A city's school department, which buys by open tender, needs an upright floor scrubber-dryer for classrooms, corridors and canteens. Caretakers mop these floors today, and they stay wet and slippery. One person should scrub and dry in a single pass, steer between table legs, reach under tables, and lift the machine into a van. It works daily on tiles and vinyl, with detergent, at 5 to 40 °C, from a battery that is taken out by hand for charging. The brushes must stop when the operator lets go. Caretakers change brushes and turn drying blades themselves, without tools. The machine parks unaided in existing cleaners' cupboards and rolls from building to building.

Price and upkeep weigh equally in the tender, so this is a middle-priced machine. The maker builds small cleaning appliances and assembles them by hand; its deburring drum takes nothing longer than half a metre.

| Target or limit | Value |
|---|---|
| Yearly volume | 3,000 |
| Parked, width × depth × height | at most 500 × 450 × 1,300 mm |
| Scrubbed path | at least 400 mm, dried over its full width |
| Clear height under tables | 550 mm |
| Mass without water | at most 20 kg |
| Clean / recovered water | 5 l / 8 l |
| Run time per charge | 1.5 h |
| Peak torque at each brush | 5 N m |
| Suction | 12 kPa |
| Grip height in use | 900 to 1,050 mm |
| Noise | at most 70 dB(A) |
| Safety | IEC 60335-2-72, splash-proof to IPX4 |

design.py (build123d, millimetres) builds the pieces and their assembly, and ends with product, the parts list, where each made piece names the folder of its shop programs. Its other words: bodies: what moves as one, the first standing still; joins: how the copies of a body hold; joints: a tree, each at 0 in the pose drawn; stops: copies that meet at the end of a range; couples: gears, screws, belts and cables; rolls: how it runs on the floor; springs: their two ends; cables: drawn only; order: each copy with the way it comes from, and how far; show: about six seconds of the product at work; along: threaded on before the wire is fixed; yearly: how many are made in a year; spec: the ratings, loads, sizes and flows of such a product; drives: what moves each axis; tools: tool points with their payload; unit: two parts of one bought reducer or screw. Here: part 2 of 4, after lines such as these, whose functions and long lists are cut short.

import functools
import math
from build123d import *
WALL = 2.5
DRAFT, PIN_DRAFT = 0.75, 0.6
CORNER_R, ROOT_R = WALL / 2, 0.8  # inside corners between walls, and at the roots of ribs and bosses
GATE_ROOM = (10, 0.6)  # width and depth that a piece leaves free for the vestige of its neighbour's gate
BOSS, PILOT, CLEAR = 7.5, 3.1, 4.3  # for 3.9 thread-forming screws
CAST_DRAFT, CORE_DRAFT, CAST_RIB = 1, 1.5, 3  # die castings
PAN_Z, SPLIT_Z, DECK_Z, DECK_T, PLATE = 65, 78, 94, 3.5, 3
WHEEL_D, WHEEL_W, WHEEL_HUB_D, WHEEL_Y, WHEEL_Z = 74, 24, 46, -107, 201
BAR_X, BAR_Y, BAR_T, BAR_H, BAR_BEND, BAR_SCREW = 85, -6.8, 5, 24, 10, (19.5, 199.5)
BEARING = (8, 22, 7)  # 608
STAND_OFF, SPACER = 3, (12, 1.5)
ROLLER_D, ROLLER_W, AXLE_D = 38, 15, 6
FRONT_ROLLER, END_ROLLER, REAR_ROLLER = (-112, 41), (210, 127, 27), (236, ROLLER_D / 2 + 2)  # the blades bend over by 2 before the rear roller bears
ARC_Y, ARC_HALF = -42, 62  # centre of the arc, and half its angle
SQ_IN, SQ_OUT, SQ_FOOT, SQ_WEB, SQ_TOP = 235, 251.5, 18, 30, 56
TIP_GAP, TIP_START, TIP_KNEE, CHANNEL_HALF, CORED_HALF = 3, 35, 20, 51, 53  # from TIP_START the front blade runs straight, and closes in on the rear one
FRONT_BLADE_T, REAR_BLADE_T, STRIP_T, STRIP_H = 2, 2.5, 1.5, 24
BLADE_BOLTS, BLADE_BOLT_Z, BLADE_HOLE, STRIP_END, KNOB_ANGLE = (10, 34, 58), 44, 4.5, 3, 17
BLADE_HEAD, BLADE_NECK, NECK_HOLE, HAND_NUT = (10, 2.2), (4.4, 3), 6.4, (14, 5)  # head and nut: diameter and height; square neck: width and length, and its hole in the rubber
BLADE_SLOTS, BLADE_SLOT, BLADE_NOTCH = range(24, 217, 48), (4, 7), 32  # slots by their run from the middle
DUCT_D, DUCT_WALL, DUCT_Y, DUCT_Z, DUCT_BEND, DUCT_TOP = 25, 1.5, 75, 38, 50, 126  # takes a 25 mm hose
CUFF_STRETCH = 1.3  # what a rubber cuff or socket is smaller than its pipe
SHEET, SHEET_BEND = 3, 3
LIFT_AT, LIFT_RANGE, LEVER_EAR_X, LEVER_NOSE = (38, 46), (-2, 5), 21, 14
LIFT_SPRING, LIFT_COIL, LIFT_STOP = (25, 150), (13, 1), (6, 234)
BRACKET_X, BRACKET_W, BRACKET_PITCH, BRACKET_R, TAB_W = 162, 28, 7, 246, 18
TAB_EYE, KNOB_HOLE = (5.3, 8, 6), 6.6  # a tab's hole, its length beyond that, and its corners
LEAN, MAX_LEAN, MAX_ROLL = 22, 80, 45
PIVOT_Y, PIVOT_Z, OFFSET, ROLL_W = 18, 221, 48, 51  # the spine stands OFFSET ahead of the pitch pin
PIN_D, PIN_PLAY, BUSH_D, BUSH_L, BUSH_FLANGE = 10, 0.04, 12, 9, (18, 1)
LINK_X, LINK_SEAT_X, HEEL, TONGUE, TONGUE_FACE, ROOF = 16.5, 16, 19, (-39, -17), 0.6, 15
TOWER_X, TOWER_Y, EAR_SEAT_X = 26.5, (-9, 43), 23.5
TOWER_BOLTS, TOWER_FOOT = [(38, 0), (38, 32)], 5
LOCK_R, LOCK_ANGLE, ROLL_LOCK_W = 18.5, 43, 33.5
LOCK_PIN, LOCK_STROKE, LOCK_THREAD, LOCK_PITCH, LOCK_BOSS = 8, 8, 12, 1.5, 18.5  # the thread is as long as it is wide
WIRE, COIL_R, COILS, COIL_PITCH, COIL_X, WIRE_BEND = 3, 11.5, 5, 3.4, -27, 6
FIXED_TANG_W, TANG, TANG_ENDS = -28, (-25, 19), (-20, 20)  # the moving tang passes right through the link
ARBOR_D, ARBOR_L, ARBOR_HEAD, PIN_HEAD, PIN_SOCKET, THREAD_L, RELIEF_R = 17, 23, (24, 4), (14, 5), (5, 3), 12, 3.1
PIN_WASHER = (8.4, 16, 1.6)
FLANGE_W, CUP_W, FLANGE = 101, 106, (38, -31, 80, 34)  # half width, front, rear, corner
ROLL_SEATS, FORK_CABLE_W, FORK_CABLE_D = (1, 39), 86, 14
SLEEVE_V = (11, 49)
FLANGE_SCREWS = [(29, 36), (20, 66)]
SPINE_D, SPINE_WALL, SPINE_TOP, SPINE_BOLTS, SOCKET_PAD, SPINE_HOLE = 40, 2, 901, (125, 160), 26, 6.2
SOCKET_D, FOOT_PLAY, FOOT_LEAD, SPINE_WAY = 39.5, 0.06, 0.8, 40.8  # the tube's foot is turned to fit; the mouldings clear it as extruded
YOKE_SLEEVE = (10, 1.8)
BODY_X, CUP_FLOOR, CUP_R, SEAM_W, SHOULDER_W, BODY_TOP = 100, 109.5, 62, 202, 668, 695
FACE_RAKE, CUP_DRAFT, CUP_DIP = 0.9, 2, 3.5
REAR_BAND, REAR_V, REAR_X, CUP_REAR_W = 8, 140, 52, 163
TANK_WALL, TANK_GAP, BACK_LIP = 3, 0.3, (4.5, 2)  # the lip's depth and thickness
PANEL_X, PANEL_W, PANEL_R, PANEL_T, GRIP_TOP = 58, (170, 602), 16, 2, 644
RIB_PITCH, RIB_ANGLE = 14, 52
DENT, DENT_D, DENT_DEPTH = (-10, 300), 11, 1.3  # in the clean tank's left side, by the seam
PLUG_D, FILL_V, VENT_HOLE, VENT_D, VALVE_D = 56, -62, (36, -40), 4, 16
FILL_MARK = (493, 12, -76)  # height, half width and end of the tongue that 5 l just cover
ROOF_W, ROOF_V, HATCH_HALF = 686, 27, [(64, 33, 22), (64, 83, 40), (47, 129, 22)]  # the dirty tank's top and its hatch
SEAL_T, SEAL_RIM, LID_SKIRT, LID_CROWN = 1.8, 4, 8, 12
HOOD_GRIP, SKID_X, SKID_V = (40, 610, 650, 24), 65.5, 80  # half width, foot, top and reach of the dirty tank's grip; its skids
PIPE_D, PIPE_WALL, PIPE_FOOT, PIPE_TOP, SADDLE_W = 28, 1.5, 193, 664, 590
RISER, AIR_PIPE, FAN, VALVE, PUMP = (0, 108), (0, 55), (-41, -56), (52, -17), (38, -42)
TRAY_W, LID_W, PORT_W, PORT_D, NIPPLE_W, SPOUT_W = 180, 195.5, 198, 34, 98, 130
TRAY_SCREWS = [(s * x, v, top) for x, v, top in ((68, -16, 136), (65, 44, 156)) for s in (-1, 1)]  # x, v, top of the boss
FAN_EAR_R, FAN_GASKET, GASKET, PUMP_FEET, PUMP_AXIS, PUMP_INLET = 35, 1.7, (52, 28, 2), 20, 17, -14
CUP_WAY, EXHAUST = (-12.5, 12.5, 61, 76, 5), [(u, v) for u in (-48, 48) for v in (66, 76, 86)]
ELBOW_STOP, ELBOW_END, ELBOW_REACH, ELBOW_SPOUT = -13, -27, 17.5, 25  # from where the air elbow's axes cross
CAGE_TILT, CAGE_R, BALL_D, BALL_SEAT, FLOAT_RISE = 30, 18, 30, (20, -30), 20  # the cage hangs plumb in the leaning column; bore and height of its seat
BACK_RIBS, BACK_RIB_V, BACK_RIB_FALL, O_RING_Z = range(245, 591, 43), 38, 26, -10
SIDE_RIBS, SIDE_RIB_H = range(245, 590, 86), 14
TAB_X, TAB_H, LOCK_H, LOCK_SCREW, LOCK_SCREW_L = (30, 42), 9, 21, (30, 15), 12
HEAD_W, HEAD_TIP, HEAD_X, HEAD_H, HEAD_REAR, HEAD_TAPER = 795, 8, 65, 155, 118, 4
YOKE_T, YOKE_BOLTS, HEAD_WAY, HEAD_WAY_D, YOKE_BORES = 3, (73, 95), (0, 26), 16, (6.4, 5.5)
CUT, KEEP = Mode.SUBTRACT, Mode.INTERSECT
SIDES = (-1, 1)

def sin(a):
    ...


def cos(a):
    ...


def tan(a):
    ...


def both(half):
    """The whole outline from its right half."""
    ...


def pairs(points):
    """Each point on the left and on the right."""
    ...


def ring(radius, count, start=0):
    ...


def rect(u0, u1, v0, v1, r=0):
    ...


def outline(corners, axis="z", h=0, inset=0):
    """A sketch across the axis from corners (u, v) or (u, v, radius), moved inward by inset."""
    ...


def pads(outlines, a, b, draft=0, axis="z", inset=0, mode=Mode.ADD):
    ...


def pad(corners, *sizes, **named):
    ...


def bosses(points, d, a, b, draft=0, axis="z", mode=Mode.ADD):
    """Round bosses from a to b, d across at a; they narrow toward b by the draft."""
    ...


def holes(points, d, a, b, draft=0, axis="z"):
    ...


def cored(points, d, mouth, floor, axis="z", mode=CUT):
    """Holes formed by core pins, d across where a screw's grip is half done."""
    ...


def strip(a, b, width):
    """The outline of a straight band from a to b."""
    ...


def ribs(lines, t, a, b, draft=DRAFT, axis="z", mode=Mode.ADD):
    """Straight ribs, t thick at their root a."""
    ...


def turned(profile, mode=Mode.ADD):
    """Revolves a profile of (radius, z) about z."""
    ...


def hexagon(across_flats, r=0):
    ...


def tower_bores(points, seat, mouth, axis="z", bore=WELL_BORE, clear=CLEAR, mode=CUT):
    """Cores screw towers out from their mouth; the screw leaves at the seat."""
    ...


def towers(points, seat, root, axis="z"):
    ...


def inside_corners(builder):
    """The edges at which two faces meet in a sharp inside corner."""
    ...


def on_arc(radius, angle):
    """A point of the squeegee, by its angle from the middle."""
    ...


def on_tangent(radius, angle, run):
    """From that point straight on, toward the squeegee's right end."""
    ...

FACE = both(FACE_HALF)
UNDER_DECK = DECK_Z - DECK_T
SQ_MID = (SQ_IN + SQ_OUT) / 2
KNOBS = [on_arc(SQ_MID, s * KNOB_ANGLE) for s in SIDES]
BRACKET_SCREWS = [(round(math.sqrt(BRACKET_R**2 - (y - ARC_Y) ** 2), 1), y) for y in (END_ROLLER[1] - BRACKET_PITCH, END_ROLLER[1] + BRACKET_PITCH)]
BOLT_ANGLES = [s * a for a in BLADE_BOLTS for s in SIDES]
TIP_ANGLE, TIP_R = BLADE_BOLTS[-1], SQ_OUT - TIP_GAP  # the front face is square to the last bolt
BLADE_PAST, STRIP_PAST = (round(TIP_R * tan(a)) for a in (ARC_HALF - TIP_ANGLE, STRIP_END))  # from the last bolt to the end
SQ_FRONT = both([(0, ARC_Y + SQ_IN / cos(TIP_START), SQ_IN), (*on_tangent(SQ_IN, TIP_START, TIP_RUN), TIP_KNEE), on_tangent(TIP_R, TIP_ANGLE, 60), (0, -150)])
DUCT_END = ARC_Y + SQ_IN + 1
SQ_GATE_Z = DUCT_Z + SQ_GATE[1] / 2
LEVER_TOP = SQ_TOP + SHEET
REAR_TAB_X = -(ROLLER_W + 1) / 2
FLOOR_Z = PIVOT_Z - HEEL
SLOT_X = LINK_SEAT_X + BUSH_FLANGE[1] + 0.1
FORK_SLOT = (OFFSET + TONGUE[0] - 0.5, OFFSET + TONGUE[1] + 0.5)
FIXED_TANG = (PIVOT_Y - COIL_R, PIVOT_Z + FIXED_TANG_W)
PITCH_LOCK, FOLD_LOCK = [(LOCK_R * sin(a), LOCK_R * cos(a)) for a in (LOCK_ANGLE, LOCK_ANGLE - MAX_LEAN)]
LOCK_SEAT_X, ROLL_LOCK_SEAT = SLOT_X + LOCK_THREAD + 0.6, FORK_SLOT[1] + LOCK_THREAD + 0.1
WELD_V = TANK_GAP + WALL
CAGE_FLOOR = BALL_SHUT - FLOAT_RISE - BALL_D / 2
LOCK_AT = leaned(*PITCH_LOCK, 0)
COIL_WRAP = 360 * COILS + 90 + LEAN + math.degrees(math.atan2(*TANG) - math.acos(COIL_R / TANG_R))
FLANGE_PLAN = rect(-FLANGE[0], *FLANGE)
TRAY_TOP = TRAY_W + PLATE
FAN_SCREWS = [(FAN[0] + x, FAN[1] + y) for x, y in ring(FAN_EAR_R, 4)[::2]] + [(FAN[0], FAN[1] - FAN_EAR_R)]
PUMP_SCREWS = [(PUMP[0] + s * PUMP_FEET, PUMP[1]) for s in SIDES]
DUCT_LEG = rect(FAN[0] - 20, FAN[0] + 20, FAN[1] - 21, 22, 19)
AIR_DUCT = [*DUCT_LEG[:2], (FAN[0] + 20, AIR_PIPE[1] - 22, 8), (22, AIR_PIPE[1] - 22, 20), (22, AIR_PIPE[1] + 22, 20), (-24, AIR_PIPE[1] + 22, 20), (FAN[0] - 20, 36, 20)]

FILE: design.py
def hub_rim():
    """The hub's outside, with the bead that keys the tyre."""
    r, h = WHEEL_HUB_D / 2, WHEEL_W / 2 - 1
    return [(r - 0.2, -h), (r, -1.5), (r + 2, -1.2), (r + 2.1, 0), (r + 2, 1.2), (r, 1.5), (r - 0.2, h)]


BEARING_SEAT = BEARING[1] - 0.08


def make_wheel_hub(bored=True):
    seat, h = BEARING_SEAT / 2, WHEEL_W / 2
    step = h - BEARING[2]
    with BuildPart() as hub:
        half = [(seat + 3, h), (seat + 0.4, h), (seat - 0.2, h - 0.6), (seat - 0.3, step), (9.7, step)]
        turned([*hub_rim(), *half, (9.5, 0), *[(r, -z) for r, z in reversed(half)]])
        for s in SIDES if bored else ():
            holes([(0, 0)], BEARING_SEAT, s * h, s * step)
        with BuildPart(mode=CUT):  # cored from the inner side
            turned([(seat + 3, -h), (WHEEL_HUB_D / 2 - 2.6, -h), (WHEEL_HUB_D / 2 - 3, h - 3.5), (seat + 3.4, h - 3.5)])
            ribs(list(zip(ring(seat, 6), ring(WHEEL_HUB_D / 2, 6))), 2.2, h, -h - 1, 0.6, mode=CUT)
    return hub.part


def make_tyre():
    r, h = WHEEL_D / 2, WHEEL_W / 2
    with BuildPart() as tyre:
        turned([*hub_rim(), (WHEEL_HUB_D / 2 + 1, h), (r, h, h - 0.2), (r, -h, h - 0.2), (WHEEL_HUB_D / 2 + 1, -h)])
    return tyre.part


def tube(d, wall, a, b):
    with BuildPart() as piece:
        bosses([(0, 0)], d, a, b)
        holes([(0, 0)], d - 2 * wall, a, b)
    return piece.part


def make_bearing_spacer():
    return tube(*SPACER, 0, WHEEL_W - 2 * BEARING[2])


def make_wheel_spacer():
    return tube(*SPACER, 0, STAND_OFF)


def make_roller():
    """Its open side lies on z = 0; the axle's head sinks into the closed side."""
    r, bore = ROLLER_D / 2, AXLE_D / 2 + 0.08
    with BuildPart() as roller:
        turned([(bore + 0.12, 0), (r, 0), (r - 0.2, ROLLER_W, 2.5), (5.7, ROLLER_W), (5.6, ROLLER_W - 4), (bore, ROLLER_W - 4)])
        with BuildPart(mode=CUT):
            turned([(6.2, 0), (r - 3, 0), (r - 3.3, ROLLER_W - 3, 1), (8.6, ROLLER_W - 3), (8.4, ROLLER_W - 7), (6.4, ROLLER_W - 7)])
            ribs(list(zip(ring(4, 6), ring(r, 6))), 2, ROLLER_W, -1, mode=CUT)
    return roller.part


# ---------------------------------------------------------------- Squeegee
def swept(section, a, b, mode=Mode.ADD):
    """A section (radius, z) swept along the squeegee from angle a to angle b."""
    revolve(Pos(0, ARC_Y) * Rot(0, 0, 90 - b) * outline(section, "y"), Axis((0, ARC_Y, 0), (0, 0, 1)), b - a, mode=mode)


def radial(angle, radius, z):
    """A place on the squeegee whose z points away from the arc's centre."""
    return Pos(*on_arc(radius, angle), z) * Rot(0, 0, -angle) * Rot(-90, 0, 0)


def bolt_holes(angles, d=BLADE_HOLE):
    with Locations([radial(a, SQ_MID, BLADE_BOLT_Z) for a in angles]):
        Cylinder(d / 2, 32, mode=CUT)


def cross_walls(angles, t, a, b):
    ribs([(on_arc(SQ_IN - 2, s * angle), on_arc(SQ_OUT + 2, s * angle)) for angle in angles for s in SIDES], t, a, b, mode=CUT)


def make_squeegee_body(drilled=True):
    lean, dome, half = 0.2, 4, ARC_HALF - 0.5
    inner, outer = SQ_IN + WALL, SQ_OUT - WALL
    with BuildPart() as body:
        swept([(SQ_IN - 1, SQ_FOOT), (SQ_OUT - lean, SQ_FOOT), (SQ_OUT, DUCT_Z), (SQ_OUT - lean, SQ_TOP), (SQ_IN - 1, SQ_TOP)], -half, half)
        for z in (SQ_FOOT, SQ_TOP):
            pad(SQ_FRONT, DUCT_Z, z, -PIN_DRAFT, mode=CUT)
        for s in SIDES:
            x, y = on_arc(SQ_MID, s * half)
            with BuildPart(mode=Mode.PRIVATE) as end:
                pad([(-0.3, 0), (3, 0), (3, SQ_TOP + 1), (-0.3, SQ_TOP + 1), (0, DUCT_Z)], -12, 12, axis="y")
            add(Pos(x, y) * Rot(0, 0, -s * half + 90 * (1 - s)) * Pos(-0.1, 0, 0) * end.part, mode=CUT)
        with BuildPart(mode=CUT):  # the suction channel, closed at both ends
            swept([(SQ_IN, SQ_FOOT), (outer, SQ_FOOT), (outer - lean, SQ_WEB, 1), (SQ_IN, SQ_WEB)], -CHANNEL_HALF, CHANNEL_HALF)
            pad(SQ_FRONT, SQ_FOOT, SQ_WEB, -1, inset=-WALL, mode=CUT)
            cross_walls([CHANNEL_HALF], 2.8, SQ_WEB, SQ_FOOT)
        fillet(inside_corners(body).filter_by(lambda e: e.length > SQ_WEB), ROOT_R)
        with BuildPart(mode=CUT) as room:  # the dome behind the spigot
            swept([(inner + 0.4, SQ_WEB - 5), (outer - 0.4, SQ_WEB - 5), (outer - 0.7, SQ_TOP - WALL), (inner + 0.7, SQ_TOP - WALL)], -dome - 1, dome + 1)
            pad(rect(-16, 16, 150, 250), SQ_FOOT, SQ_TOP, 1, mode=KEEP)
            fillet(room.edges().filter_by_position(Axis.Z, SQ_WEB, SQ_TOP), ROOT_R)
        with BuildPart(mode=CUT):  # cored from above; past the last screw the front wall is left out
            swept([(SQ_IN, SQ_WEB + WALL), (outer - 0.3, SQ_WEB + WALL), (outer, SQ_TOP), (SQ_IN, SQ_TOP)], -CORED_HALF, CORED_HALF)
            with BuildPart(mode=CUT):
                pad(SQ_FRONT, SQ_TOP, SQ_WEB, -DRAFT, inset=-WALL)
                pad(rect(-BRACKET_SCREWS[0][0], BRACKET_SCREWS[0][0], 0, 250), SQ_WEB, SQ_TOP, DRAFT, mode=KEEP)
            cross_walls([CORED_HALF, *[a + k for a in BLADE_BOLTS[:-1] for k in (-1.2, 1.2)]], 2.8, SQ_WEB, SQ_TOP + 1)
            pad(rect(-18.7, 18.7, 150, 250), SQ_WEB, SQ_TOP + 1, 1, mode=CUT)
            bosses(KNOBS, 13, SQ_WEB, SQ_TOP + 1, DRAFT, mode=CUT)
            cross_walls([math.degrees(math.asin(BRACKET_SCREWS[1][0] / BRACKET_R))], BOSS + 0.7, SQ_WEB, SQ_TOP + 1)
            bosses(pairs(BRACKET_SCREWS[:1]), BOSS + 0.7, SQ_WEB, SQ_TOP + 1, DRAFT, mode=CUT)
        fillet(inside_corners(body).filter_by(lambda e: e.center().Z > SQ_WEB + 1 and 17 < abs(e.center().X) < BRACKET_SCREWS[0][0] - 1), ROOT_R)
        bosses([(0, DUCT_Z)], DUCT_D + 6, DUCT_END + 0.5, DUCT_END - 15, axis="y")
        holes([(0, DUCT_Z)], DUCT_D + 0.1, DUCT_END, DUCT_END - 15, -PIN_DRAFT, "y")
        holes([(0, DUCT_Z)], DUCT_D - 3, DUCT_END, DUCT_END + 5, axis="y")
        holes(KNOBS, 7, SQ_TOP, SQ_TOP - 10)
        holes(KNOBS, 6.9, SQ_TOP - 10, SQ_WEB + WALL, PIN_DRAFT)
        cored(pairs(BRACKET_SCREWS), PILOT, SQ_TOP, SQ_WEB + WALL)
        if drilled:
            bolt_holes(BOLT_ANGLES)
    return body.part


def front_band(ahead, t, foot, past):
    """A band that lies so far ahead of the body's front face, and ends square, past the last bolts."""
    pad(SQ_FRONT, foot, SQ_TOP, inset=ahead)
    pad(SQ_FRONT, foot, SQ_TOP, inset=ahead + t, mode=CUT)
    pad(both([(0, ARC_Y - past / sin(TIP_ANGLE)), on_tangent(2 * SQ_OUT, TIP_ANGLE, past)]), foot, SQ_TOP, mode=KEEP)


def on_front_blade(run):
    """A place at the foot of the front blade, so far along its middle plane from the centre; z points to the rear blade."""
    r = SQ_IN - FRONT_BLADE_T / 2
    angle = min(math.degrees(abs(run) / r), TIP_START)
    straight = abs(run) - r * math.radians(angle)
    return radial(math.copysign(angle, run), r, 0) * Pos(math.copysign(straight, run), 0, 0)


def make_front_blade():
    with BuildPart() as blade:
        front_band(0, FRONT_BLADE_T, 0, BLADE_PAST)
        bolt_holes(BOLT_ANGLES, NECK_HOLE)
        with Locations([on_front_blade(s * run) for run in BLADE_SLOTS for s in SIDES]):  # water slots
            Box(BLADE_SLOT[0], 2 * BLADE_SLOT[1], 10, mode=CUT)
        pad([(-BLADE_NOTCH / 2, SQ_TOP), (-BLADE_NOTCH / 2, DUCT_Z - BLADE_NOTCH / 2, BLADE_NOTCH / 2 - 1), (BLADE_NOTCH / 2, DUCT_Z - BLADE_NOTCH / 2, BLADE_NOTCH / 2 - 1), (BLADE_NOTCH / 2, SQ_TOP)], 170, 210, axis="y", mode=CUT)
    return blade.part


def make_rear_blade():
    with BuildPart() as blade:
        swept(rect(SQ_OUT, SQ_OUT + REAR_BLADE_T, 0, SQ_TOP), -ARC_HALF, ARC_HALF)
        bolt_holes(BOLT_ANGLES)
        holes([(0, SQ_GATE_Z)], GATE_ROOM[0], ARC_Y + SQ_MID, ARC_Y + SQ_OUT + 2 * REAR_BLADE_T, axis="y")  # under the strip
    return blade.part


def make_front_strip():
    """The right one; the left is the same piece, turned over."""
    with BuildPart() as band:
        front_band(FRONT_BLADE_T, STRIP_T, SQ_TOP - STRIP_H, STRIP_PAST)
        swept(rect(SQ_IN - 10, SQ_OUT, 0, SQ_TOP), BLADE_BOLTS[0] - STRIP_END, ARC_HALF, KEEP)
        with Locations([radial(a, SQ_MID, BLADE_BOLT_Z) for a in BLADE_BOLTS]):  # square, so that the bolts can't spin
            Box(BLADE_NECK[0] + 0.2, BLADE_NECK[0] + 0.2, 32, mode=CUT)
    return band.part


def make_rear_strip():
    face, half = SQ_OUT + REAR_BLADE_T, BLADE_BOLTS[-1] + STRIP_END
    with BuildPart() as band:
        swept(rect(face, face + STRIP_T, SQ_TOP - STRIP_H, SQ_TOP), -half, half)
        bolt_holes(BOLT_ANGLES)
    return band.part


def hanging_tab(face, way, y, z):
    """A tab bent down from sheet lying on the squeegee; face is the x of its outer side, which looks along way."""
    root, (bore, past, corner) = face - way * (SHEET + SHEET_BEND), TAB_EYE
    with BuildPart() as tab:
        pad([(root - way, LEVER_TOP), (face, LEVER_TOP, SHEET + SHEET_BEND), (face, 0), (face - way * SHEET, 0), (face - way * SHEET, SQ_TOP, SHEET_BEND), (root - way, SQ_TOP)], y - TAB_W / 2, y + TAB_W / 2, axis="y")
        pad([(y - TAB_W / 2, 70), (y - TAB_W / 2, z - past, corner), (y + TAB_W / 2, z - past, corner), (y + TAB_W / 2, 70)], -300, 300, axis="x", mode=KEEP)
        holes([(y, z)], bore, face + way, face - way * (SHEET + 0.5), axis="x")
    return tab.part


LEVER_NECK = LEVER_EAR_X - SHEET - SHEET_BEND - 1
LEVER_TAIL = REAR_TAB_X + SHEET_BEND + 1
LEVER_HALF = [(LEVER_NECK, LEVER_NOSE, 3), (LEVER_NECK, 50, 2), (33, 55, 8), (38, 150, 30), (84, 180, 8), (84, 202, 8), (22, 214, 6)]
LEVER_PLAN = [*LEVER_HALF, (18, REAR_ROLLER[0] + 13, 4), (LEVER_TAIL, REAR_ROLLER[0] + 13, 2), (LEVER_TAIL, 220, 4), *[(-x, y, r) for x, y, r in reversed(LEVER_HALF[:-1] + [(22, 214, 0)])]]
LEVER_WINDOW = rect(-19, 19, DUCT_Y - 19, 128, 18)  # with the knobs undone, elbow and cuff drop through it
LEVER_TABS = [*[(s * LEVER_EAR_X, s, *LIFT_AT) for s in SIDES], (REAR_TAB_X - SHEET, -1, *REAR_ROLLER)]


def make_squeegee_lever():
    with BuildPart() as lever:
        pad(LEVER_PLAN, SQ_TOP, LEVER_TOP)
        pad(LEVER_WINDOW, SQ_TOP, LEVER_TOP, mode=CUT)
        holes(KNOBS, KNOB_HOLE, SQ_TOP, LEVER_TOP)
        add([hanging_tab(*tab) for tab in LEVER_TABS])
    return lever.part


BRACKET_TAB = (END_ROLLER[0] - 0.5, 1, 0, END_ROLLER[2])
BRACKET_HOLES = [(x, s * BRACKET_PITCH) for x, _ in BRACKET_SCREWS for s in SIDES]
BRACKET_PLAN = rect(BRACKET_X, END_ROLLER[0] - 0.5 - SHEET - SHEET_BEND - 1, -BRACKET_W / 2, BRACKET_W / 2, 3)


def make_roller_bracket():
    with BuildPart() as bracket:
        pad(BRACKET_PLAN, SQ_TOP, LEVER_TOP)
        holes(BRACKET_HOLES, CLEAR, SQ_TOP, LEVER_TOP)
        add(hanging_tab(*BRACKET_TAB))
    return bracket.part


def make_suction_elbow():
    with BuildPart() as elbow:
        with BuildLine() as path:
            FilletPolyline((0, DUCT_END, DUCT_Z), (0, DUCT_Y, DUCT_Z), (0, DUCT_Y, DUCT_TOP), radius=DUCT_BEND)
        with BuildSketch(Plane((0, DUCT_END, DUCT_Z), z_dir=(0, -1, 0))):
            Circle(DUCT_D / 2)
            Circle(DUCT_D / 2 - DUCT_WALL, mode=CUT)
        sweep(path=path.wire())
    return elbow.part


def make_lift_spring():
    return tube(*LIFT_COIL, 0, UNDER_DECK - LEVER_TOP)


# ---------------------------------------------------------------- Universal joint
def make_lower_fork(machined=True):
    front, rear = TOWER_Y
    plan = rect(-TOWER_X, TOWER_X, front, rear, 4)
    with BuildPart() as fork:
        pad(plan, DECK_Z, PIVOT_Z + 30, CAST_DRAFT)
        with BuildPart(mode=KEEP):
            pad([(front - 1, DECK_Z), (rear + 2, DECK_Z), (rear + 2, FLOOR_Z - 4), (PIVOT_Y + 8, PIVOT_Z + 12.5, 10), (PIVOT_Y - 8, PIVOT_Z + 12.5, 10), (front - 1, FLOOR_Z + 1)], -30, 0, axis="x")
            pad([(front - 1, DECK_Z), (rear + 2, DECK_Z), (rear + 2, LOCK_AT[1] + 9.4, 14), (LOCK_AT[0] - 5, LOCK_AT[1] + 9.4, 10), (PIVOT_Y - 11, PIVOT_Z + 11, 10), (front - 1, FLOOR_Z + 1)], 0, 30, axis="x")
        # Boss for the lock, foot, gussets and core
        bosses([LOCK_AT], LOCK_BOSS, EAR_SEAT_X - 1, LOCK_SEAT_X + 0.5, 2, "x")
        holes([LOCK_AT], LOCK_THREAD - 2, LOCK_SEAT_X + 0.5, SLOT_X - 1, 1.5, "x")
        pad(rect(-48, 48, front - 2, rear + 0.5, 6), DECK_Z, DECK_Z + TOWER_FOOT, 2)
        with BuildPart():
            ribs([((-50, PIVOT_Y - 2), (50, PIVOT_Y - 2))], 6, DECK_Z, 150, CAST_DRAFT)
            pad(both([(47, DECK_Z), (46, DECK_Z + 8), (22, 148)]), 0, 40, axis="y", mode=KEEP)
        pad(plan, DECK_Z, FLOOR_Z - 7, CAST_DRAFT, inset=4, mode=CUT)
        holes(pairs(TOWER_BOLTS), 7, DECK_Z, DECK_Z + TOWER_FOOT, 2)
        pad(both([(SLOT_X - 0.9, FLOOR_Z + 0.4, 1), (SLOT_X - 0.1, PIVOT_Z + 32)]), front - 3, rear + 3, axis="y", mode=CUT)
        if machined:
            pad(rect(-SLOT_X, SLOT_X, front - 3, rear + 3), FLOOR_Z, PIVOT_Z + 32, mode=CUT)
            holes([(PIVOT_Y, PIVOT_Z)], PIN_D, -30, 30, axis="x")
            for s in SIDES:
                holes([(PIVOT_Y, PIVOT_Z)], 18, s * EAR_SEAT_X, s * 32, axis="x")
            holes([LOCK_AT], 20, LOCK_SEAT_X, 32, axis="x")
            holes([LOCK_AT], LOCK_THREAD, 0, 32, axis="x")
            holes([FIXED_TANG], WIRE + 0.3, -30, TANG_ENDS[0] + 2, axis="x")
            pad(rect(-30, 30, front - 1, BAR_Y), BAR_SCREW[1] - BAR_H / 2, PIVOT_Z, mode=CUT)
            holes(pairs([BAR_SCREW]), 5, front, BAR_Y + 16, axis="y")
    return fork.part


def make_link(machined=True):
    """Built upright about the pitch pin. Its flats lie on the forks at the ends of both swings; the pitch lock finds a hole upright, and one folded."""
    front, rear = TONGUE
    corner = HEEL * tan(MAX_LEAN / 2)
    side = [(-16, -HEEL, 4), (corner, -HEEL, HEEL + 2.5), (corner + 42 * cos(MAX_LEAN), 42 * sin(MAX_LEAN) - HEEL, 4), (rear, 22.5, 3), (rear, 80), (front, 80), (front, 18, 20)]
    pocket = [(front + 4, ROLL_W - 10, 2), (rear - 6.5, ROLL_W - 10, 2), (rear - 5.6, 19, 3), (rear - 2, 13.4, 6), (-10.4, 4.4, 2), (-11.4, -14, 1.5), (front + 4, 20, 6)]
    gable = ROOF / cos(MAX_ROLL)
    with BuildPart() as link:
        for s in SIDES:
            pad(side, 0, s * LINK_X, CAST_DRAFT, "x")
        pad([(-30, -30), (30, -30), (30, ROLL_W + gable - 30), (0, ROLL_W + gable, ROOF + 2), (-30, ROLL_W + gable - 30)], -50, 50, axis="y", mode=KEEP)
        for s in SIDES:
            pad(pocket, s * LINK_X, s * 2, 2, "x", mode=CUT)
            pad(rect(front + 4.3, rear - 6.8, ROLL_W - 14, ROLL_W + 2, 2), s * LINK_X, s * 10.5, 2, "x", mode=CUT)
            holes([(0.8, 13.8)], 9, s * LINK_X, s * 2, 2, "x")
            holes([(12.5, 2.4), (11, -7.5), (2.5, -12.3), (-6.2, -11.5)], 6, s * LINK_X, s * 2, 2, "x")
            holes([(0, 0)], BUSH_D - 0.6, s * LINK_X, 0, 1.5, "x")
            bosses([TANG], 6.5, s * LINK_X, 0, -1.5, "x")
        holes([(-6.8, 8.4)], 4.4, -LINK_X, -2, 2, "x")
        holes([FOLD_LOCK], LOCK_PIN - 0.5, LINK_X, 3 - LINK_X, 1.5, "x")
        holes([PITCH_LOCK], LOCK_PIN + 1, -LINK_X, LINK_X - LOCK_STROKE + 0.5, 1.5, "x")
        holes([(0, ROLL_W)], BUSH_D - 0.6, rear + 1, front - 1, 1, "y")
        if machined:
            holes([(0, 0)], BUSH_D, -LINK_X, LINK_X, axis="x")
            holes([(0, ROLL_W)], BUSH_D, rear + 1, front - 1, axis="y")
            holes([(0, ROLL_W)], BUSH_FLANGE[0] + 1, front - 1, front + TONGUE_FACE, axis="y")
            holes([(0, ROLL_W)], BUSH_FLANGE[0] + 1, rear + 1, rear - TONGUE_FACE, axis="y")
            for s in SIDES:
                holes([(0, 0)], BUSH_FLANGE[0] + 1, s * LINK_X, s * LINK_SEAT_X, axis="x")
            holes([TANG], WIRE + 0.3, -LINK_X, LINK_X, axis="x")
            holes([PITCH_LOCK, FOLD_LOCK], LOCK_PIN + 0.2, LINK_X, LINK_X - LOCK_STROKE, axis="x")
            holes([(0, ROLL_LOCK_W)], LOCK_PIN + 0.2, rear + 1, rear - LOCK_STROKE, axis="y")
            holes([(0, ROLL_LOCK_W)], LOCK_PIN + 0.2, rear - LOCK_STROKE, rear - LOCK_STROKE - 1.45, 70, "y")  # the drill's point
    return link.part


def make_upper_fork(machined=True):
    front, rear = FORK_SLOT
    roof = ROLL_W + ROOF
    with BuildPart() as fork:
        pad(both([(22, FLANGE_W), (16.3, ROLL_W - 17.5, 16)]), -10, 60, axis="y")
        pad(both([(14.5, ROLL_W - 5), (7.5, ROLL_LOCK_W - 9.4, 9)]), rear - 3, 60, axis="y")
        pad([(-6, FLANGE_W), (51, FLANGE_W), (rear + 8.6, roof + 3, 20), (rear + 7.6, 23), (front - 7.6, 23), (front - 8.6, roof + 3, 20)], -30, 30, axis="x", mode=KEEP)
        pad([(front + 0.9, roof - 0.4, 1), (rear - 0.9, roof - 0.4, 1), (rear - 0.1, 20), (front + 0.1, 20)], -30, 30, axis="x", mode=CUT)
        pad(FLANGE_PLAN, CUP_W, FLANGE_W, 2)
        # Boss for the lock, socket for the spine, its bolt pads and the cores
        bosses([(0, ROLL_LOCK_W)], LOCK_BOSS, rear + 6, ROLL_LOCK_SEAT + 0.5, 2, "y")
        holes([(0, ROLL_LOCK_W)], LOCK_THREAD - 2, ROLL_LOCK_SEAT + 0.5, rear - 1, 1.5, "y")
        bosses([(0, 0)], SPINE_D + 11, CUP_W, TRAY_W, CAST_DRAFT)
        pad(rect(-SOCKET_PAD - 1.6, SOCKET_PAD + 1.6, -8.5, 8.5, 3), CUP_W, TRAY_W, CAST_DRAFT)
        holes([(0, 0)], SOCKET_D - 0.6, TRAY_W, CUP_W + 0.4, DRAFT)
        loft([outline(rect(-14, 14, -1.5, 11.5, 3), "z", CUP_W + 1), outline(rect(-13.5, 13.5, 3, 10.8, 3), "z", roof + 3.5)], ruled=True, mode=CUT)
        loft([outline(rect(-17.5, 17.5, 28, 47, 3), "z", CUP_W), outline(rect(-15, 15, 29, 37, 3), "z", roof + 3.5)], ruled=True, mode=CUT)
        pad(rect(-15, 15, 15, 25, 3), roof - 1, FLANGE_W, 1.5, mode=CUT)
        holes(pairs(FLANGE_SCREWS), CLEAR, FLANGE_W, CUP_W, -2)
        pad(rect(*CUP_WAY), FLANGE_W, CUP_W, -3, mode=CUT)
        if machined:
            pad(rect(-30, 30, front, rear), 20, roof, mode=CUT)
            holes([(0, 0)], SOCKET_D, CUP_W, TRAY_W)
            holes([(0, ROLL_W)], PIN_D, -10, 50, axis="y")
            holes([(0, ROLL_W)], 15, ROLL_SEATS[0], -10, axis="y")
            holes([(0, ROLL_W)], PIN_WASHER[1] + 1, ROLL_SEATS[1], 50, axis="y")
            holes([(0, ROLL_LOCK_W)], 20, ROLL_LOCK_SEAT, 50, axis="y")
            holes([(0, ROLL_LOCK_W)], LOCK_THREAD, rear - 1, 50, axis="y")
            holes([(0, FORK_CABLE_W)], FORK_CABLE_D, 60, 9, axis="y")
            spine_bolts = [(0, w) for w in SPINE_BOLTS]
            holes(spine_bolts, 11, SOCKET_PAD, 30, axis="x")
            holes(spine_bolts, 6.4, 0, 30, axis="x")
            holes(spine_bolts, 6, 0, -30, axis="x")
    return fork.part


def pin_profile(grip):
    """From the head's seat at z = 0 to the M8 end: shank, relief and thread. The nut's washer stops on the shank, and doesn't bend the ears."""
    r, end = (PIN_D - PIN_PLAY) / 2, grip + THREAD_L
    return [(r, 0), (r, grip - 0.2), (r - 0.2, grip), (RELIEF_R, grip), (RELIEF_R, grip + 2), (4, grip + 2), (4, end - 1), (3, end), (0, end)]


def headed(head, chamfer, seat):
    """A pin's head (diameter, height) whose underside is at z = seat."""
    r, top = head[0] / 2, seat - head[1]
    return [(0, top), (r - chamfer, top), (r, top + chamfer), (r, seat)]


PITCH_PROFILE = [*headed(ARBOR_HEAD, 1, -ARBOR_L), (ARBOR_D / 2, -ARBOR_L), (ARBOR_D / 2, 0), *pin_profile(2 * EAR_SEAT_X)]
ROLL_PROFILE = [*headed(PIN_HEAD, 1.5, 0), *pin_profile(ROLL_SEATS[1] - ROLL_SEATS[0])]


def joint_pin(profile):
    flats, depth = PIN_SOCKET
    with BuildPart() as pin:
        turned(profile)
        pad(hexagon(flats), profile[0][1], profile[0][1] + depth, mode=CUT)
    return pin.part


def make_pitch_pin():
    """Its head is the arbor of the balance spring."""
    return joint_pin(PITCH_PROFILE)


def make_roll_pin():
    return joint_pin(ROLL_PROFILE)


def make_bush():
    r, flange, t = BUSH_D / 2 + 0.02, BUSH_FLANGE[0] / 2, BUSH_FLANGE[1]
    with BuildPart() as bush:
        turned([(PIN_D / 2 + 0.02, t), (flange, t), (flange, 0), (r, 0), (r, t - BUSH_L + 0.4), (r - 0.4, t - BUSH_L), (PIN_D / 2 + 0.02, t - BUSH_L)])
    return bush.part


def make_balance_spring():
    """Built about the pitch pin. Leaning the column back winds it tighter."""
    start = Vector(COIL_X - COIL_PITCH * COIL_WRAP / 360, -COIL_R, 0)
    with BuildPart() as spring:
        coil = Edge.make_helix(COIL_PITCH, COIL_X - start.X, COIL_R, lefthand=True)
        coil = Plane((start.X, 0, 0), x_dir=(0, -1, 0), z_dir=(1, 0, 0)) * coil
        foot = start + Vector(0, 0, FIXED_TANG_W)
        top = Vector(COIL_X, TANG[0] * cos(LEAN) + TANG[1] * sin(LEAN), TANG[1] * cos(LEAN) - TANG[0] * sin(LEAN))
        with BuildLine() as wire:
            FilletPolyline((TANG_ENDS[0], foot.Y, foot.Z), foot, start, radius=WIRE_BEND)
            add(coil)
            FilletPolyline(coil @ 1, top, (TANG_ENDS[1], top.Y, top.Z), radius=WIRE_BEND)
        with BuildSketch(Plane((TANG_ENDS[0], foot.Y, foot.Z), z_dir=(-1, 0, 0))):
            Circle(WIRE / 2)
        sweep(path=wire.wire())
    return spring.part


def make_cable_sleeve():  # its outer end grips the cable
    with BuildPart() as sleeve:
        add(tube(FORK_CABLE_D + 0.1, 1, *SLEEVE_V))
        bosses([(0, 0)], FORK_CABLE_D - 1, SLEEVE_V[1] - 5, SLEEVE_V[1])
        holes([(0, 2)], 5, SLEEVE_V[1] - 5, SLEEVE_V[1])
    return sleeve.part


def make_plunger_body():
    with BuildPart() as body:
        bosses([(0, 0)], LOCK_THREAD, -LOCK_THREAD, 15)
        pad(hexagon(14), 0, 5)
        holes([(0, 0)], LOCK_PIN + 0.06, -LOCK_THREAD, 15)
        holes([(0, 0)], 10, 1, 3 + LOCK_STROKE)
    return body.part


def make_plunger_pin():
    r, tip, skirt, ceiling = LOCK_PIN / 2, -LOCK_THREAD, 6 + LOCK_STROKE, 15 + LOCK_STROKE
    collar = [(r, 1 + LOCK_STROKE), (4.9, 1 + LOCK_STROKE), (4.9, 3 + LOCK_STROKE), (r, 3 + LOCK_STROKE)]
    with BuildPart() as pin:
        turned([(0, tip), (r - 0.8, tip), (r, tip + 0.8), *collar, (r, ceiling), (6.3, ceiling), (6.3, skirt), (8, skirt), (8, ceiling - 3), (10, ceiling), (10, ceiling + 4, 2), (0, ceiling + 4)])
    return pin.part


# ---------------------------------------------------------------- Column, each piece about the spine's axis
CROSS_HOLES = [(w, SPINE_HOLE) for w in SPINE_BOLTS] + [(HEAD_W + s, YOKE_SLEEVE[0] + 0.1) for s in YOKE_BOLTS]
FOOT_R = (SOCKET_D - FOOT_PLAY) / 2
SPINE_FOOT = [(FOOT_R - FOOT_LEAD, CUP_W), (FOOT_R, CUP_W + FOOT_LEAD), (FOOT_R, TRAY_W + 1), (SPINE_D / 2, TRAY_W + 3)]

def make_spine():
    bore = SPINE_D / 2 - SPINE_WALL
    with BuildPart() as spine:
        turned([(bore, CUP_W), *SPINE_FOOT, (SPINE_D / 2, SPINE_TOP), (bore, SPINE_TOP)])
        for w, d in CROSS_HOLES:
            holes([(0, w)], d, -30, 30, axis="x")
    return spine.part


def cup_section(v):
    """The cup seen from the front, at a depth v: it narrows and rises toward the rear."""
    f = max(v - REAR_BAND, 0) / (REAR_V - REAR_BAND)
    ahead = max(REAR_BAND - v, 0)
    x, floor = BODY_X + (REAR_X - BODY_X) * f - ahead * tan(DRAFT), CUP_FLOOR + (CUP_REAR_W - CUP_FLOOR) * f - ahead * tan(CUP_DIP)
    return both([(x + 20 * tan(CUP_DRAFT), SEAM_W + 20), (x - (SEAM_W - floor) * tan(CUP_DRAFT), floor, CUP_R - 26 * f)])


def cup_face(inset):
    """All that lies behind the cup's front."""
    with BuildPart() as room:
        pad(FACE, SEAM_W + 10, CUP_FLOOR - 15, CUP_DRAFT, inset=inset - 10 * tan(CUP_DRAFT))
    return room.part


@functools.cache
def cup_form(inset=0):
    with BuildPart() as form:
        loft([outline(cup_section(v), "y", v, inset * 1.05) for v in (-125, REAR_BAND, REAR_V + 10)], ruled=True)
        pad([(-130, 90), (REAR_V - 4, 90), (REAR_V + 1, SEAM_W + 30), (-130, SEAM_W + 30)], -130, 130, axis="x", inset=inset, mode=KEEP)
        low = [e for e in form.edges() if e.center().Z < SEAM_W + 10]
        fillet([e for e in low if e.bounding_box().min.Y > REAR_V - 8], 18 - inset)
        fillet([e for e in form.edges() if e.center().Z < SEAM_W + 10 and abs(e.center().Y - REAR_BAND) + e.bounding_box().size.Y < 0.1], 40 - inset)
        add(cup_face(WALL + inset), mode=KEEP)
        pad(FLANGE_PLAN, CUP_W + inset, 160, -CUP_DRAFT, inset=inset)
        split(bisect_by=Plane.XY.offset(SEAM_W + inset), keep=Keep.BOTTOM)
    return form.part


def make_cup():
    with BuildPart() as cup:
        add(cup_form())
        bosses([RISER], PORT_D + 2 * WALL, CUP_REAR_W, SPOUT_W, DRAFT)
        with BuildPart(mode=CUT):  # bosses
            add(cup_form(WALL))
            bosses([RISER], PORT_D + 4.4, PORT_W, SPOUT_W, -0.6, mode=CUT)
            bosses(pairs(FLANGE_SCREWS), BOSS, CUP_W + 12, CUP_W, -DRAFT, mode=CUT)
            for x, v, top in TRAY_SCREWS:
                bosses([(x, v)], BOSS, top, CUP_W, -DRAFT, mode=CUT)
        # The spout carries the 25 mm hose up to the dirty tank
        bosses([RISER], DUCT_D + 0.5, SPOUT_W, NIPPLE_W, 0.6)
        holes([RISER], PORT_D, PORT_W, SPOUT_W + WALL, 0.6)
        holes([RISER], DUCT_D - 3.8, SPOUT_W + WALL, NIPPLE_W, 0.6)
        fillet(inside_corners(cup), 1)
        # Ways for the socket, the screws, the exhaust, the harness and the water tube
        pad(rect(-31, 31, -26.5, 26.5, 23), CUP_W - 1, CUP_W + WALL + 0.5, mode=CUT)
        holes(pairs(FLANGE_SCREWS), PILOT + 0.1, CUP_W + 12, CUP_W, PIN_DRAFT)
        for x, v, top in TRAY_SCREWS:
            cored([(x, v)], PILOT, top, top - 14.5)
        pads([rect(u - 7, u + 7, v - 2.6, v + 2.6, 2.4) for u, v in EXHAUST], 172, 132, 1, mode=CUT)
        pad(rect(*CUP_WAY), CUP_W, CUP_W + WALL + 0.5, -1, mode=CUT)
    return cup.part


def make_cup_front():
    with BuildPart() as cover:
        loft([outline(cup_section(v), "y", v) for v in (-125, REAR_BAND)], ruled=True)
        add(cup_face(0), mode=KEEP)
        add(cup_face(WALL - 0.1), mode=CUT)
        split(bisect_by=Plane.XY.offset(SEAM_W), keep=Keep.BOTTOM)
    return cover.part


TANK = both([(BODY_X, SEAM_W), (BODY_X, SHOULDER_W, 30), (58, BODY_TOP, 60)])
GROOVE = both([(28, -6), (28, TANK_GAP), (21.6, TANK_GAP, CORNER_R + WALL), (20.3, SPINE_D / 2 + 0.6, 17.5)])


def tank_face(inset):
    """All that lies behind the clean tank's front, which rakes back toward the top."""
    below = 50
    with BuildPart() as room:
        extrude(Pos(0, -below * tan(FACE_RAKE)) * outline(FACE, "z", SEAM_W - below, inset), 600, dir=(0, sin(FACE_RAKE), cos(FACE_RAKE)))
    return room.part


def face_v(w):
    return FACE[0][1] + (w - SEAM_W) * tan(FACE_RAKE)


@functools.cache
def clean_tank_form(inset=0):
    grip = both([(PANEL_X - 1, PANEL_W[1] + 1, 3), (PANEL_X - 1, GRIP_TOP, PANEL_R)])
    with BuildPart() as form:
        pad(TANK, 0, -130, DRAFT, "y", inset)
        add(tank_face(inset), mode=KEEP)
        fillet([e for e in form.edges() if e.center().Z > SEAM_W + 20 and e.bounding_box().max.Y < -40 and len([f for f in form.faces() if e in f.edges() and f.normal_at().Y < -0.3]) == 1], 7 - inset)
        with BuildPart(mode=CUT):
            pad(grip, face_v(GRIP_TOP) - 2, -70, 3, "y", -inset)
            pad([(-130, 580), (face_v(GRIP_TOP) + 28, 580), (face_v(GRIP_TOP) + 10, GRIP_TOP + 6), (-130, GRIP_TOP + 6)], -80, 80, axis="x", inset=-inset, mode=KEEP)
        with Locations((0, face_v(BODY_TOP) - 7, BODY_TOP - 2)):  # thumb notch at the filler plug
            Sphere(17 + inset, mode=CUT)
    return form.part


TANK_ROOF = Pos(0, 0, ROOF_W) * Rot(-DRAFT, 0, 0)
HATCH = both(HATCH_HALF)
DIRTY_PLAN = both([(BODY_X + 5, -10), (BODY_X + 5, REAR_BAND - 5 * (REAR_V - REAR_BAND) / (BODY_X - REAR_X)), (REAR_X, REAR_V, 18)])


@functools.cache
def dirty_tank_form(inset=0):
    side = [(-10, SEAM_W - 10), (REAR_V - 5, SEAM_W - 10), (REAR_V, ROOF_W - REAR_V * tan(DRAFT), 5), (ROOF_V, ROOF_W - ROOF_V * tan(DRAFT), 1), (ROOF_V - 2, BODY_TOP + 10), (-10, BODY_TOP + 10)]
    with BuildPart() as form:
        pad(TANK, 0, REAR_V + 5, DRAFT, "y", inset)
        pad(DIRTY_PLAN, SEAM_W - 10, BODY_TOP + 10, inset=inset, mode=KEEP)
        pad(side, -120, 120, axis="x", inset=inset, mode=KEEP)
    return form.part


def spine_groove(way, mode):
    """The notch in a tub that takes the half pipe of its back."""
    pad([(x, way * v, *r) for x, v, *r in GROOVE], SEAM_W - 5, BODY_TOP + 5, inset=-WALL, mode=mode)


def tank_shell(form, way):
    """A tank's tub, whose rim is its weld face; way is the side of the spine that it lies on."""
    with BuildPart() as shell:
        add(form())
        add(form(TANK_WALL), mode=CUT)
        spine_groove(way, CUT)
        pad(rect(-120, 120, -WELD_V, WELD_V), SEAM_W - 5, BODY_TOP + 20, mode=CUT)
    return shell.part


def make_clean_tank():
    with BuildPart() as tank:
        add(tank_shell(clean_tank_form, -1))
        fillet(inside_corners(tank), CORNER_R)
        holes([DENT], DENT_D, -BODY_X, DENT_DEPTH - BODY_X, 20, "x")
        # Fill mark, in sight below the filler
        level, half, end = FILL_MARK
        ribs([((-half, level), (half, level))], 2.6, face_v(level) + 2.5, end, axis="y")
        # Filler, vent and valve seat
        holes([(0, FILL_V)], PLUG_D, BODY_TOP - 6, BODY_TOP + 1)
        holes([VENT_HOLE], VENT_D, BODY_TOP - 6, BODY_TOP + 1)
        holes([VALVE], VALVE_D, SEAM_W - 1, SEAM_W + 6)
    return tank.part


def grip_pocket(foot, mode):
    """The room for the fingers, open downward."""
    x, _, top, reach = HOOD_GRIP
    pad(rect(-x + 4, x - 4, REAR_V, REAR_V + reach - TANK_WALL, 3), top - TANK_WALL, foot, -PIN_DRAFT, inset=0.5, mode=mode)


def hatch_way(top, mode):
    with Locations(TANK_ROOF):
        pad(HATCH, -TANK_WALL - 0.5, top, mode=mode)


def make_dirty_tank():
    x, foot, top, reach = HOOD_GRIP
    with BuildPart() as tank:
        add(tank_shell(dirty_tank_form, 1))
        fillet(inside_corners(tank), TANK_WALL / 2)
        with BuildPart():  # ribs that stiffen the sides against the vacuum, and the riser's saddle
            for s in SIDES:
                for w in SIDE_RIBS:
                    section = [(s * BODY_X, w - 1.4), (s * BODY_X, w + 1.4), *[(s * (BODY_X - TANK_WALL - SIDE_RIB_H), w + k) for k in (0.8, -0.8)]]
                    add(Solid.extrude(outline(section, "y", REAR_BAND), (s * (REAR_X - BODY_X), REAR_V - REAR_BAND, 0)))
            ribs([((-20, SADDLE_W), (20, SADDLE_W))], 2.6, REAR_V, RISER[1], axis="y")
            holes([RISER], PIPE_D + 0.1, SADDLE_W - 5, SADDLE_W + 5)
            add(dirty_tank_form(TANK_WALL / 2), mode=KEEP)
        fillet(inside_corners(tank).filter_by(lambda e: e.length > TANK_WALL), ROOT_R)
        with BuildPart():  # hooded grip
            pad(rect(-x, x, foot, top, 6), REAR_V - 4, REAR_V + reach, DRAFT, "y")
            add(dirty_tank_form(TANK_WALL / 2), mode=CUT)
        grip_pocket(foot - 1, CUT)
        with BuildPart():  # it stands on two skids and the riser's stub
            ribs([((u, PIPE_FOOT - 0.6), (u, SEAM_W + 2)) for u in (-SKID_X, SKID_X)], 3.2, WELD_V, SKID_V, 0.55, "y")
        fillet(inside_corners(tank).filter_by(lambda e: not SIDE_RIBS[0] - 5 < e.center().Z < foot - 5), ROOT_R)
        hatch_way(1, CUT)
        holes([RISER, AIR_PIPE], PIPE_D + 0.1, SEAM_W - 1, SEAM_W + 6)
    return tank.part


def make_tank_back():
    """A hot plate welds its flange to the whole rim of the tub; the lip behind the weld takes the wall's thrust."""
    depth, t = BACK_LIP
    lip, fork = TANK_WALL + 0.25, SADDLE_W + 22
    with BuildPart() as back:
        pad(TANK, TANK_GAP, WELD_V, DRAFT, "y")
        with BuildPart():
            pad(GROOVE, SEAM_W, BODY_TOP, inset=-WALL)
            pad(TANK, TANK_GAP, BACK_RIB_V, DRAFT, "y", mode=KEEP)
        with BuildPart():  # bulkheads that bear the vacuum; they slope, and shed the sludge
            chevron = both([(0, 1.2), (BODY_X, 1.2 - BACK_RIB_FALL), (BODY_X, -1.2 - BACK_RIB_FALL), (0, -1.2)])
            pads([[(x, w + rise) for x, rise in chevron] for w in BACK_RIBS], WELD_V, BACK_RIB_V, PIN_DRAFT, "y")
            pad(both([(BODY_X - lip - 1, 0), (BODY_X - lip - 1.2, WELD_V + depth), (32, BACK_RIB_V)]), SEAM_W, BODY_TOP, mode=KEEP)
        with BuildPart():  # fork that steadies the air pipe
            ribs([((-20, fork), (20, fork))], 2.6, WELD_V, AIR_PIPE[1], PIN_DRAFT, "y")
            holes([AIR_PIPE], PIPE_D + 0.1, fork - 5, fork + 5)
        fillet(inside_corners(back), ROOT_R)
        with BuildPart():
            pad(TANK, WELD_V, WELD_V + depth, 2, "y", lip)
            with BuildPart(mode=CUT) as room:
                pad(TANK, WELD_V + depth, WELD_V, 2, "y", lip + t)
                fillet(room.edges().group_by(Axis.Y)[0], ROOT_R)
        for s in SIDES:  # tabs for the tank lock
            pad(rect(*sorted((s * TAB_X[0], s * TAB_X[1])), BODY_TOP - 1, BODY_TOP + TAB_H, 1), TANK_GAP, WELD_V, axis="y")
        pad(GROOVE, SEAM_W - 1, BODY_TOP + 1, mode=CUT)
    return back.part


def make_lid_seal():
    """Built on the tank's roof: a flange that lies on it, and a sleeve in the hatch."""
    with BuildPart() as seal:
        pad(HATCH, 0, SEAL_T, inset=-SEAL_RIM)
        pad(HATCH, 0, -TANK_WALL)
        pad(HATCH, -TANK_WALL, SEAL_T, inset=SEAL_T, mode=CUT)
        fillet(seal.faces().sort_by(Axis.Z)[-1].inner_wires()[0].edges(), ROOT_R)
    return seal.part


def make_tank_lid():
    """Its skirt is pressed into the seal, and the vacuum draws its flange down; the thumb tab lifts it."""
    skirt, top, rear = SEAL_T - 0.3, SEAL_T + WALL, HATCH_HALF[-1][1] + SEAL_RIM
    with BuildPart() as lid:
        pad(HATCH, SEAL_T, top, 2, inset=-SEAL_RIM)
        pad(rect(-18, 18, rear - 6, rear + 16, 5), SEAL_T, top, 2)
        pad(HATCH, SEAL_T, -TANK_WALL, 1, inset=skirt)
        pad(HATCH, -TANK_WALL, SEAL_T - LID_SKIRT, 12, inset=skirt + (SEAL_T + TANK_WALL) * tan(1))
        pad(HATCH, top, top + LID_CROWN - WALL, 8, inset=skirt + 0.4)
        fillet(lid.edges().group_by(Axis.Z)[-1], 4)
        fillet(inside_corners(lid), ROOT_R)
        with BuildPart(mode=CUT) as room:
            pad(HATCH, top, SEAL_T - LID_SKIRT, -1, inset=skirt + WALL + 0.2)
            pad(HATCH, top, top + LID_CROWN - 2 * WALL, 8, inset=skirt + WALL + 0.2)
            fillet(room.edges().group_by(Axis.Z)[-1], 1.5)
    return lid.part


def make_front_panel():
    plan = rect(-PANEL_X, PANEL_X, *PANEL_W, PANEL_R)
    x, rise = PANEL_X - 5, (PANEL_X - 5) * tan(RIB_ANGLE)
    low, high = PANEL_W[0] + 9, PANEL_W[1] - 9
    grooves = []
    for w in range(round(low - rise) + RIB_PITCH, round(high + rise), RIB_PITCH):
        ends = [min(max(w + s * rise, low), high) for s in SIDES]
        grooves.append([((end - w) * x / rise, end) for end in ends])
    with BuildPart() as panel:
        pad(plan, -95, -125, axis="y")
        add(tank_face(-PANEL_T - 0.1), mode=KEEP)
        add(tank_face(-0.1), mode=CUT)
        with BuildPart(mode=CUT):
            ribs(grooves, 1.6, -95, -125, 0, "y")
            add(tank_face(-PANEL_T + 0.25), mode=CUT)
    return panel.part


def floor_w(v):
    """The underside of either tank."""
    return SEAM_W + abs(v) * tan(DRAFT)


def make_tank_tray():
    plan = both([(0, -105.5, 300), (60, -100, 24), (93, -71.5, 5), (93, 8, 30), (66, 84, 8)])
    with BuildPart() as tray:
        pad(plan, TRAY_W, TRAY_TOP + 9, 1.5)
        pad(plan, TRAY_TOP + 9, TRAY_TOP, 1.5, inset=WALL, mode=CUT)
        pad(AIR_DUCT, TRAY_TOP, LID_W, 1)
        pad(AIR_DUCT, LID_W, TRAY_TOP, 1, inset=WALL, mode=CUT)
        ribs([((24, v), (u, v)) for v, u in ((-26, 92), (22, 86), (66, 70))] + [((10, -98), (10, -24)), ((10, 22), (10, 36))], 2, TRAY_TOP, TRAY_TOP + 8)
        fillet(inside_corners(tray).group_by(Axis.Z)[0], CORNER_R)
        for x, v in pairs([(76, -44), (44, 66)]):  # the tanks stand on these
            bosses([(x, v)], 9, floor_w(abs(v) - 4.5), TRAY_TOP, -DRAFT)
            holes([(x, v)], 5, SEAM_W + 2, TRAY_TOP, DRAFT)
        for x, v, foot in TRAY_SCREWS:
            towers([(x, v)], foot, TRAY_W)
            tower_bores([(x, v)], foot, TRAY_TOP + 1)
        fillet(inside_corners(tray).filter_by_position(Axis.Z, TRAY_W - 0.1, TRAY_W + 0.1), CORNER_R)
        # Socket for the tank's valve, with a pin that pushes it open and a nipple for the 6 x 4 tube
        bosses([VALVE], 19, TRAY_TOP, PORT_W, DRAFT)
        bosses([VALVE], 4.8, TRAY_W, TRAY_W - 10, 1)
        holes([VALVE], 14.2, PORT_W, TRAY_TOP, 0.5)
        holes([VALVE], 15.4, PORT_W, PORT_W - 2, 20)
        holes([VALVE], 2.4, TRAY_W - 10, TRAY_TOP)
        bosses([(VALVE[0] + 2.3, VALVE[1])], 2.2, TRAY_TOP, TRAY_TOP + 9, 1)
        holes([(0, 0)], SPINE_WAY, TRAY_W, TRAY_TOP + CORNER_R)
        holes([FAN], 26, TRAY_W, TRAY_TOP)
        holes(FAN_SCREWS + PUMP_SCREWS, 3.4, TRAY_W, TRAY_TOP)
    return tray.part


def make_duct_lid():
    with BuildPart() as lid:
        pad(AIR_DUCT, LID_W, PORT_W, 2, inset=0.2)
        pad(DUCT_LEG, LID_W, LID_W - 2, 2, inset=WALL + 0.15)
        pad(DUCT_LEG, LID_W - 2, LID_W, 2, inset=WALL + 2, mode=CUT)
        holes([AIR_PIPE], PORT_D, LID_W - 3, PORT_W)
    return lid.part


def make_port_seal():
    bore, r = PIPE_D / 2 - 0.4, PORT_D / 2 + 0.2
    with BuildPart() as seal:
        turned([(bore, PIPE_FOOT + 1), (r - 0.6, PIPE_FOOT + 1), (r, PIPE_FOOT + 2), (r, PORT_W), (r + 2.3, PORT_W), (r + 2.3, PORT_W + 3, 1), (bore + 1.2, PORT_W + 3), (bore, PORT_W + 1)])
    return seal.part


def make_standpipe():
    return tube(PIPE_D, PIPE_WALL, PIPE_FOOT, PIPE_TOP)


def make_riser_elbow():
    with BuildPart() as elbow:
        bosses([(0, 0)], PIPE_D + 4, -14, 18)
        bosses([(0, 6)], 22, 0, 28, axis="x")
        holes([(0, 0)], PIPE_D + 0.1, -14, 0)
        holes([(0, 0)], PIPE_D - 3, 0, 15.5)
        holes([(0, 6)], 18, 0, 28, axis="x")
    return elbow.part


def elbow_bore(mode):
    """The socket that stretches over a 28 mm pipe, and the way on from it."""
    bosses([(0, 0)], PIPE_D - CUFF_STRETCH - 0.3, ELBOW_STOP, ELBOW_END, -PIN_DRAFT, mode=mode)
    turned([(0, ELBOW_STOP), (12, ELBOW_STOP), (11.7, 12, 5.5), (0, 12)], mode)


def make_air_elbow():
    """Two of them, of 85 Shore A and hot-plate welded mouth to mouth, turn the air pipe down to the float's cage."""
    with BuildPart() as elbow:
        turned([(0, ELBOW_END), (16.5, ELBOW_END), (16.5, ELBOW_STOP + 2), (15, ELBOW_STOP + 4), (15, 14.6, 8.5), (0, 15.2)])
        bosses([(0, 0)], ELBOW_SPOUT, 0, ELBOW_REACH, axis="x")
        elbow_bore(CUT)
        holes([(0, 0)], ELBOW_SPOUT - 2 * WALL, ELBOW_REACH, 0, PIN_DRAFT, "x")
    return elbow.part


def make_float_cage():
    bore, seat = BALL_SEAT
    with BuildPart() as cage:
        spigot = [(bore / 2, ELBOW_STOP), (PIPE_D / 2, ELBOW_STOP), (PIPE_D / 2, ELBOW_END)]
        turned([*spigot, (CAGE_R, ELBOW_END), (CAGE_R, CAGE_FLOOR - 2, 1), (0, CAGE_FLOOR - 2), (0, CAGE_FLOOR), (CAGE_R - 2, CAGE_FLOOR), (CAGE_R - 2, seat), (bore / 2, seat)])
        ribs(list(zip(ring(CAGE_R - 5, 6), ring(CAGE_R + 1, 6))), 12, seat - 1, CAGE_FLOOR + 1, 0, mode=CUT)
    return cage.part


def make_float():
    with BuildPart() as ball:
        Sphere(BALL_D / 2)
    return ball.part


def make_air_filter():
    r, floor = CAGE_R - 0.3, CAGE_FLOOR - 2
    with BuildPart() as sock:
        turned([(r, ELBOW_END), (r + 2.8, ELBOW_END), (r + 2.8, floor - 3, 4), (0, floor - 3), (0, floor), (r, floor, 1)])
    return sock.part


def make_tank_plug():  # its bead springs out under the tank's wall
    r, under = PLUG_D / 2 + 0.5, -TANK_WALL - 0.1
    with BuildPart() as plug:
        turned([(0, 3), (r + 3.3, 3, 1.5), (r + 3.3, 0), (r, 0), (r, under), (r + 0.3, under - 0.3), (r + 0.3, under - 1.5), (r - 1.5, -10), (r - 3.5, -10), (r - 4, 0), (0, 0)])
        ribs([((-20, 0), (20, 0))], 5, 3, 12, 3)
    return plug.part


def make_tank_vent():
    r = VENT_D / 2 + 0.25
    with BuildPart() as vent:
        turned([(1, 1), (r + 1.5, 1), (r + 1.5, 0), (r, 0), (r, -TANK_WALL - 0.1), (r + 0.4, -TANK_WALL - 0.1), (1.4, -9), (0.6, -9)])
    return vent.part


def make_tank_lock(tapped=True):
    """It slides down the spine onto the tanks, whatever their height, and its screw clamps it there."""
    face, w = LOCK_SCREW
    with BuildPart() as lock:
        pad(rect(-48, 48, -26, 26, 22), 0, 3, 2)
        bosses([(0, 0)], SPINE_D + 7, 3, LOCK_H, 1)
        pad(rect(-5, 5, 21, face, 1), 0, w + 5, 1)
        holes([(0, 0)], SPINE_WAY + 0.2, 0, LOCK_H, PIN_DRAFT)
        pad(rect(-2.4, 2.4, 22.6, face - 2.2), 0, w - 4.6, 1, mode=CUT)
        for s in SIDES:
            pad(rect(*sorted((s * (TAB_X[0] - 0.3), s * (TAB_X[1] + 0.3))), -WELD_V - 0.3, WELD_V + 0.3), 0, 3, mode=CUT)
        holes([(0, w)], 5 if tapped else 4, face + 1, 18, 0 if tapped else PIN_DRAFT, "y")
    return lock.part


def make_tank_valve():
    with BuildPart() as valve:
        groove = [(6.9, O_RING_Z - 1.3), (5.5, O_RING_Z - 1.3), (5.5, O_RING_Z + 1.3), (6.9, O_RING_Z + 1.3)]
        turned([(3.6, -14), (6.4, -14), (6.9, -13), *groove, (6.9, -2), (10, -2), (10, 0), (VALVE_D / 2 - 0.05, 0), (VALVE_D / 2 - 0.05, 5), (7, 5), (7, 22), (3.6, 22)])
        holes([(0, 7)], 5, -8, 8, axis="x")
    return valve.part


def make_fan():
    with BuildPart() as fan:
        turned([(12, 0), (30, 0, 2), (30, -22, 3), (22, -22), (22, -55, 3), (0, -55), (0, -50), (3.1, -50), (3.1, -20), (27, -20), (27, -3), (12, -3)])
        for x, v in FAN_SCREWS:
            pad(strip(((x - FAN[0]) * 0.8, (v - FAN[1]) * 0.8), ((x - FAN[0]) * 1.12, (v - FAN[1]) * 1.12), 8), -6, FAN_GASKET)
        holes([(x - FAN[0], v - FAN[1]) for x, v in FAN_SCREWS], 3, -6, FAN_GASKET)
        holes(ring(24.8, 10), 4.4, -23, -19)
    return fan.part


def make_impeller():
    with BuildPart() as wheel:
        turned([(0, -49.8), (3, -49.8), (3, -19.8), (6, -19.8), (6, -15), (24, -15), (24, -13.5), (4, -13.5), (3, -6), (0, -6)])
        ribs(list(zip(ring(9, 9), ring(23, 9, 50))), 1, -13.5, -4, 0)
    return wheel.part


def make_fan_gasket():
    d, bore, t = GASKET
    return tube(d, (d - bore) / 2, 0, t)


def make_silencer():
    return tube(60, 8.3, 0, 22)


def make_pump():
    with BuildPart() as pump:
        pad(rect(-PUMP_FEET - 5, PUMP_FEET + 5, -6, 6, 2), -5, 0)
        bosses([(0, -PUMP_AXIS)], 25, -2, 28, axis="x")
        pad(rect(-13, 13, -PUMP_AXIS - 13, -PUMP_AXIS + 13, 5), -26, -2, axis="x")
        bosses([(PUMP_INLET, 0)], 4.6, -PUMP_AXIS - 13, -PUMP_AXIS - 20)
        bosses([(-6, -PUMP_AXIS)], 4.6, 13, 16, axis="y")
        holes(pairs([(PUMP_FEET, 0)]), 3, -6, 0)
    return pump.part
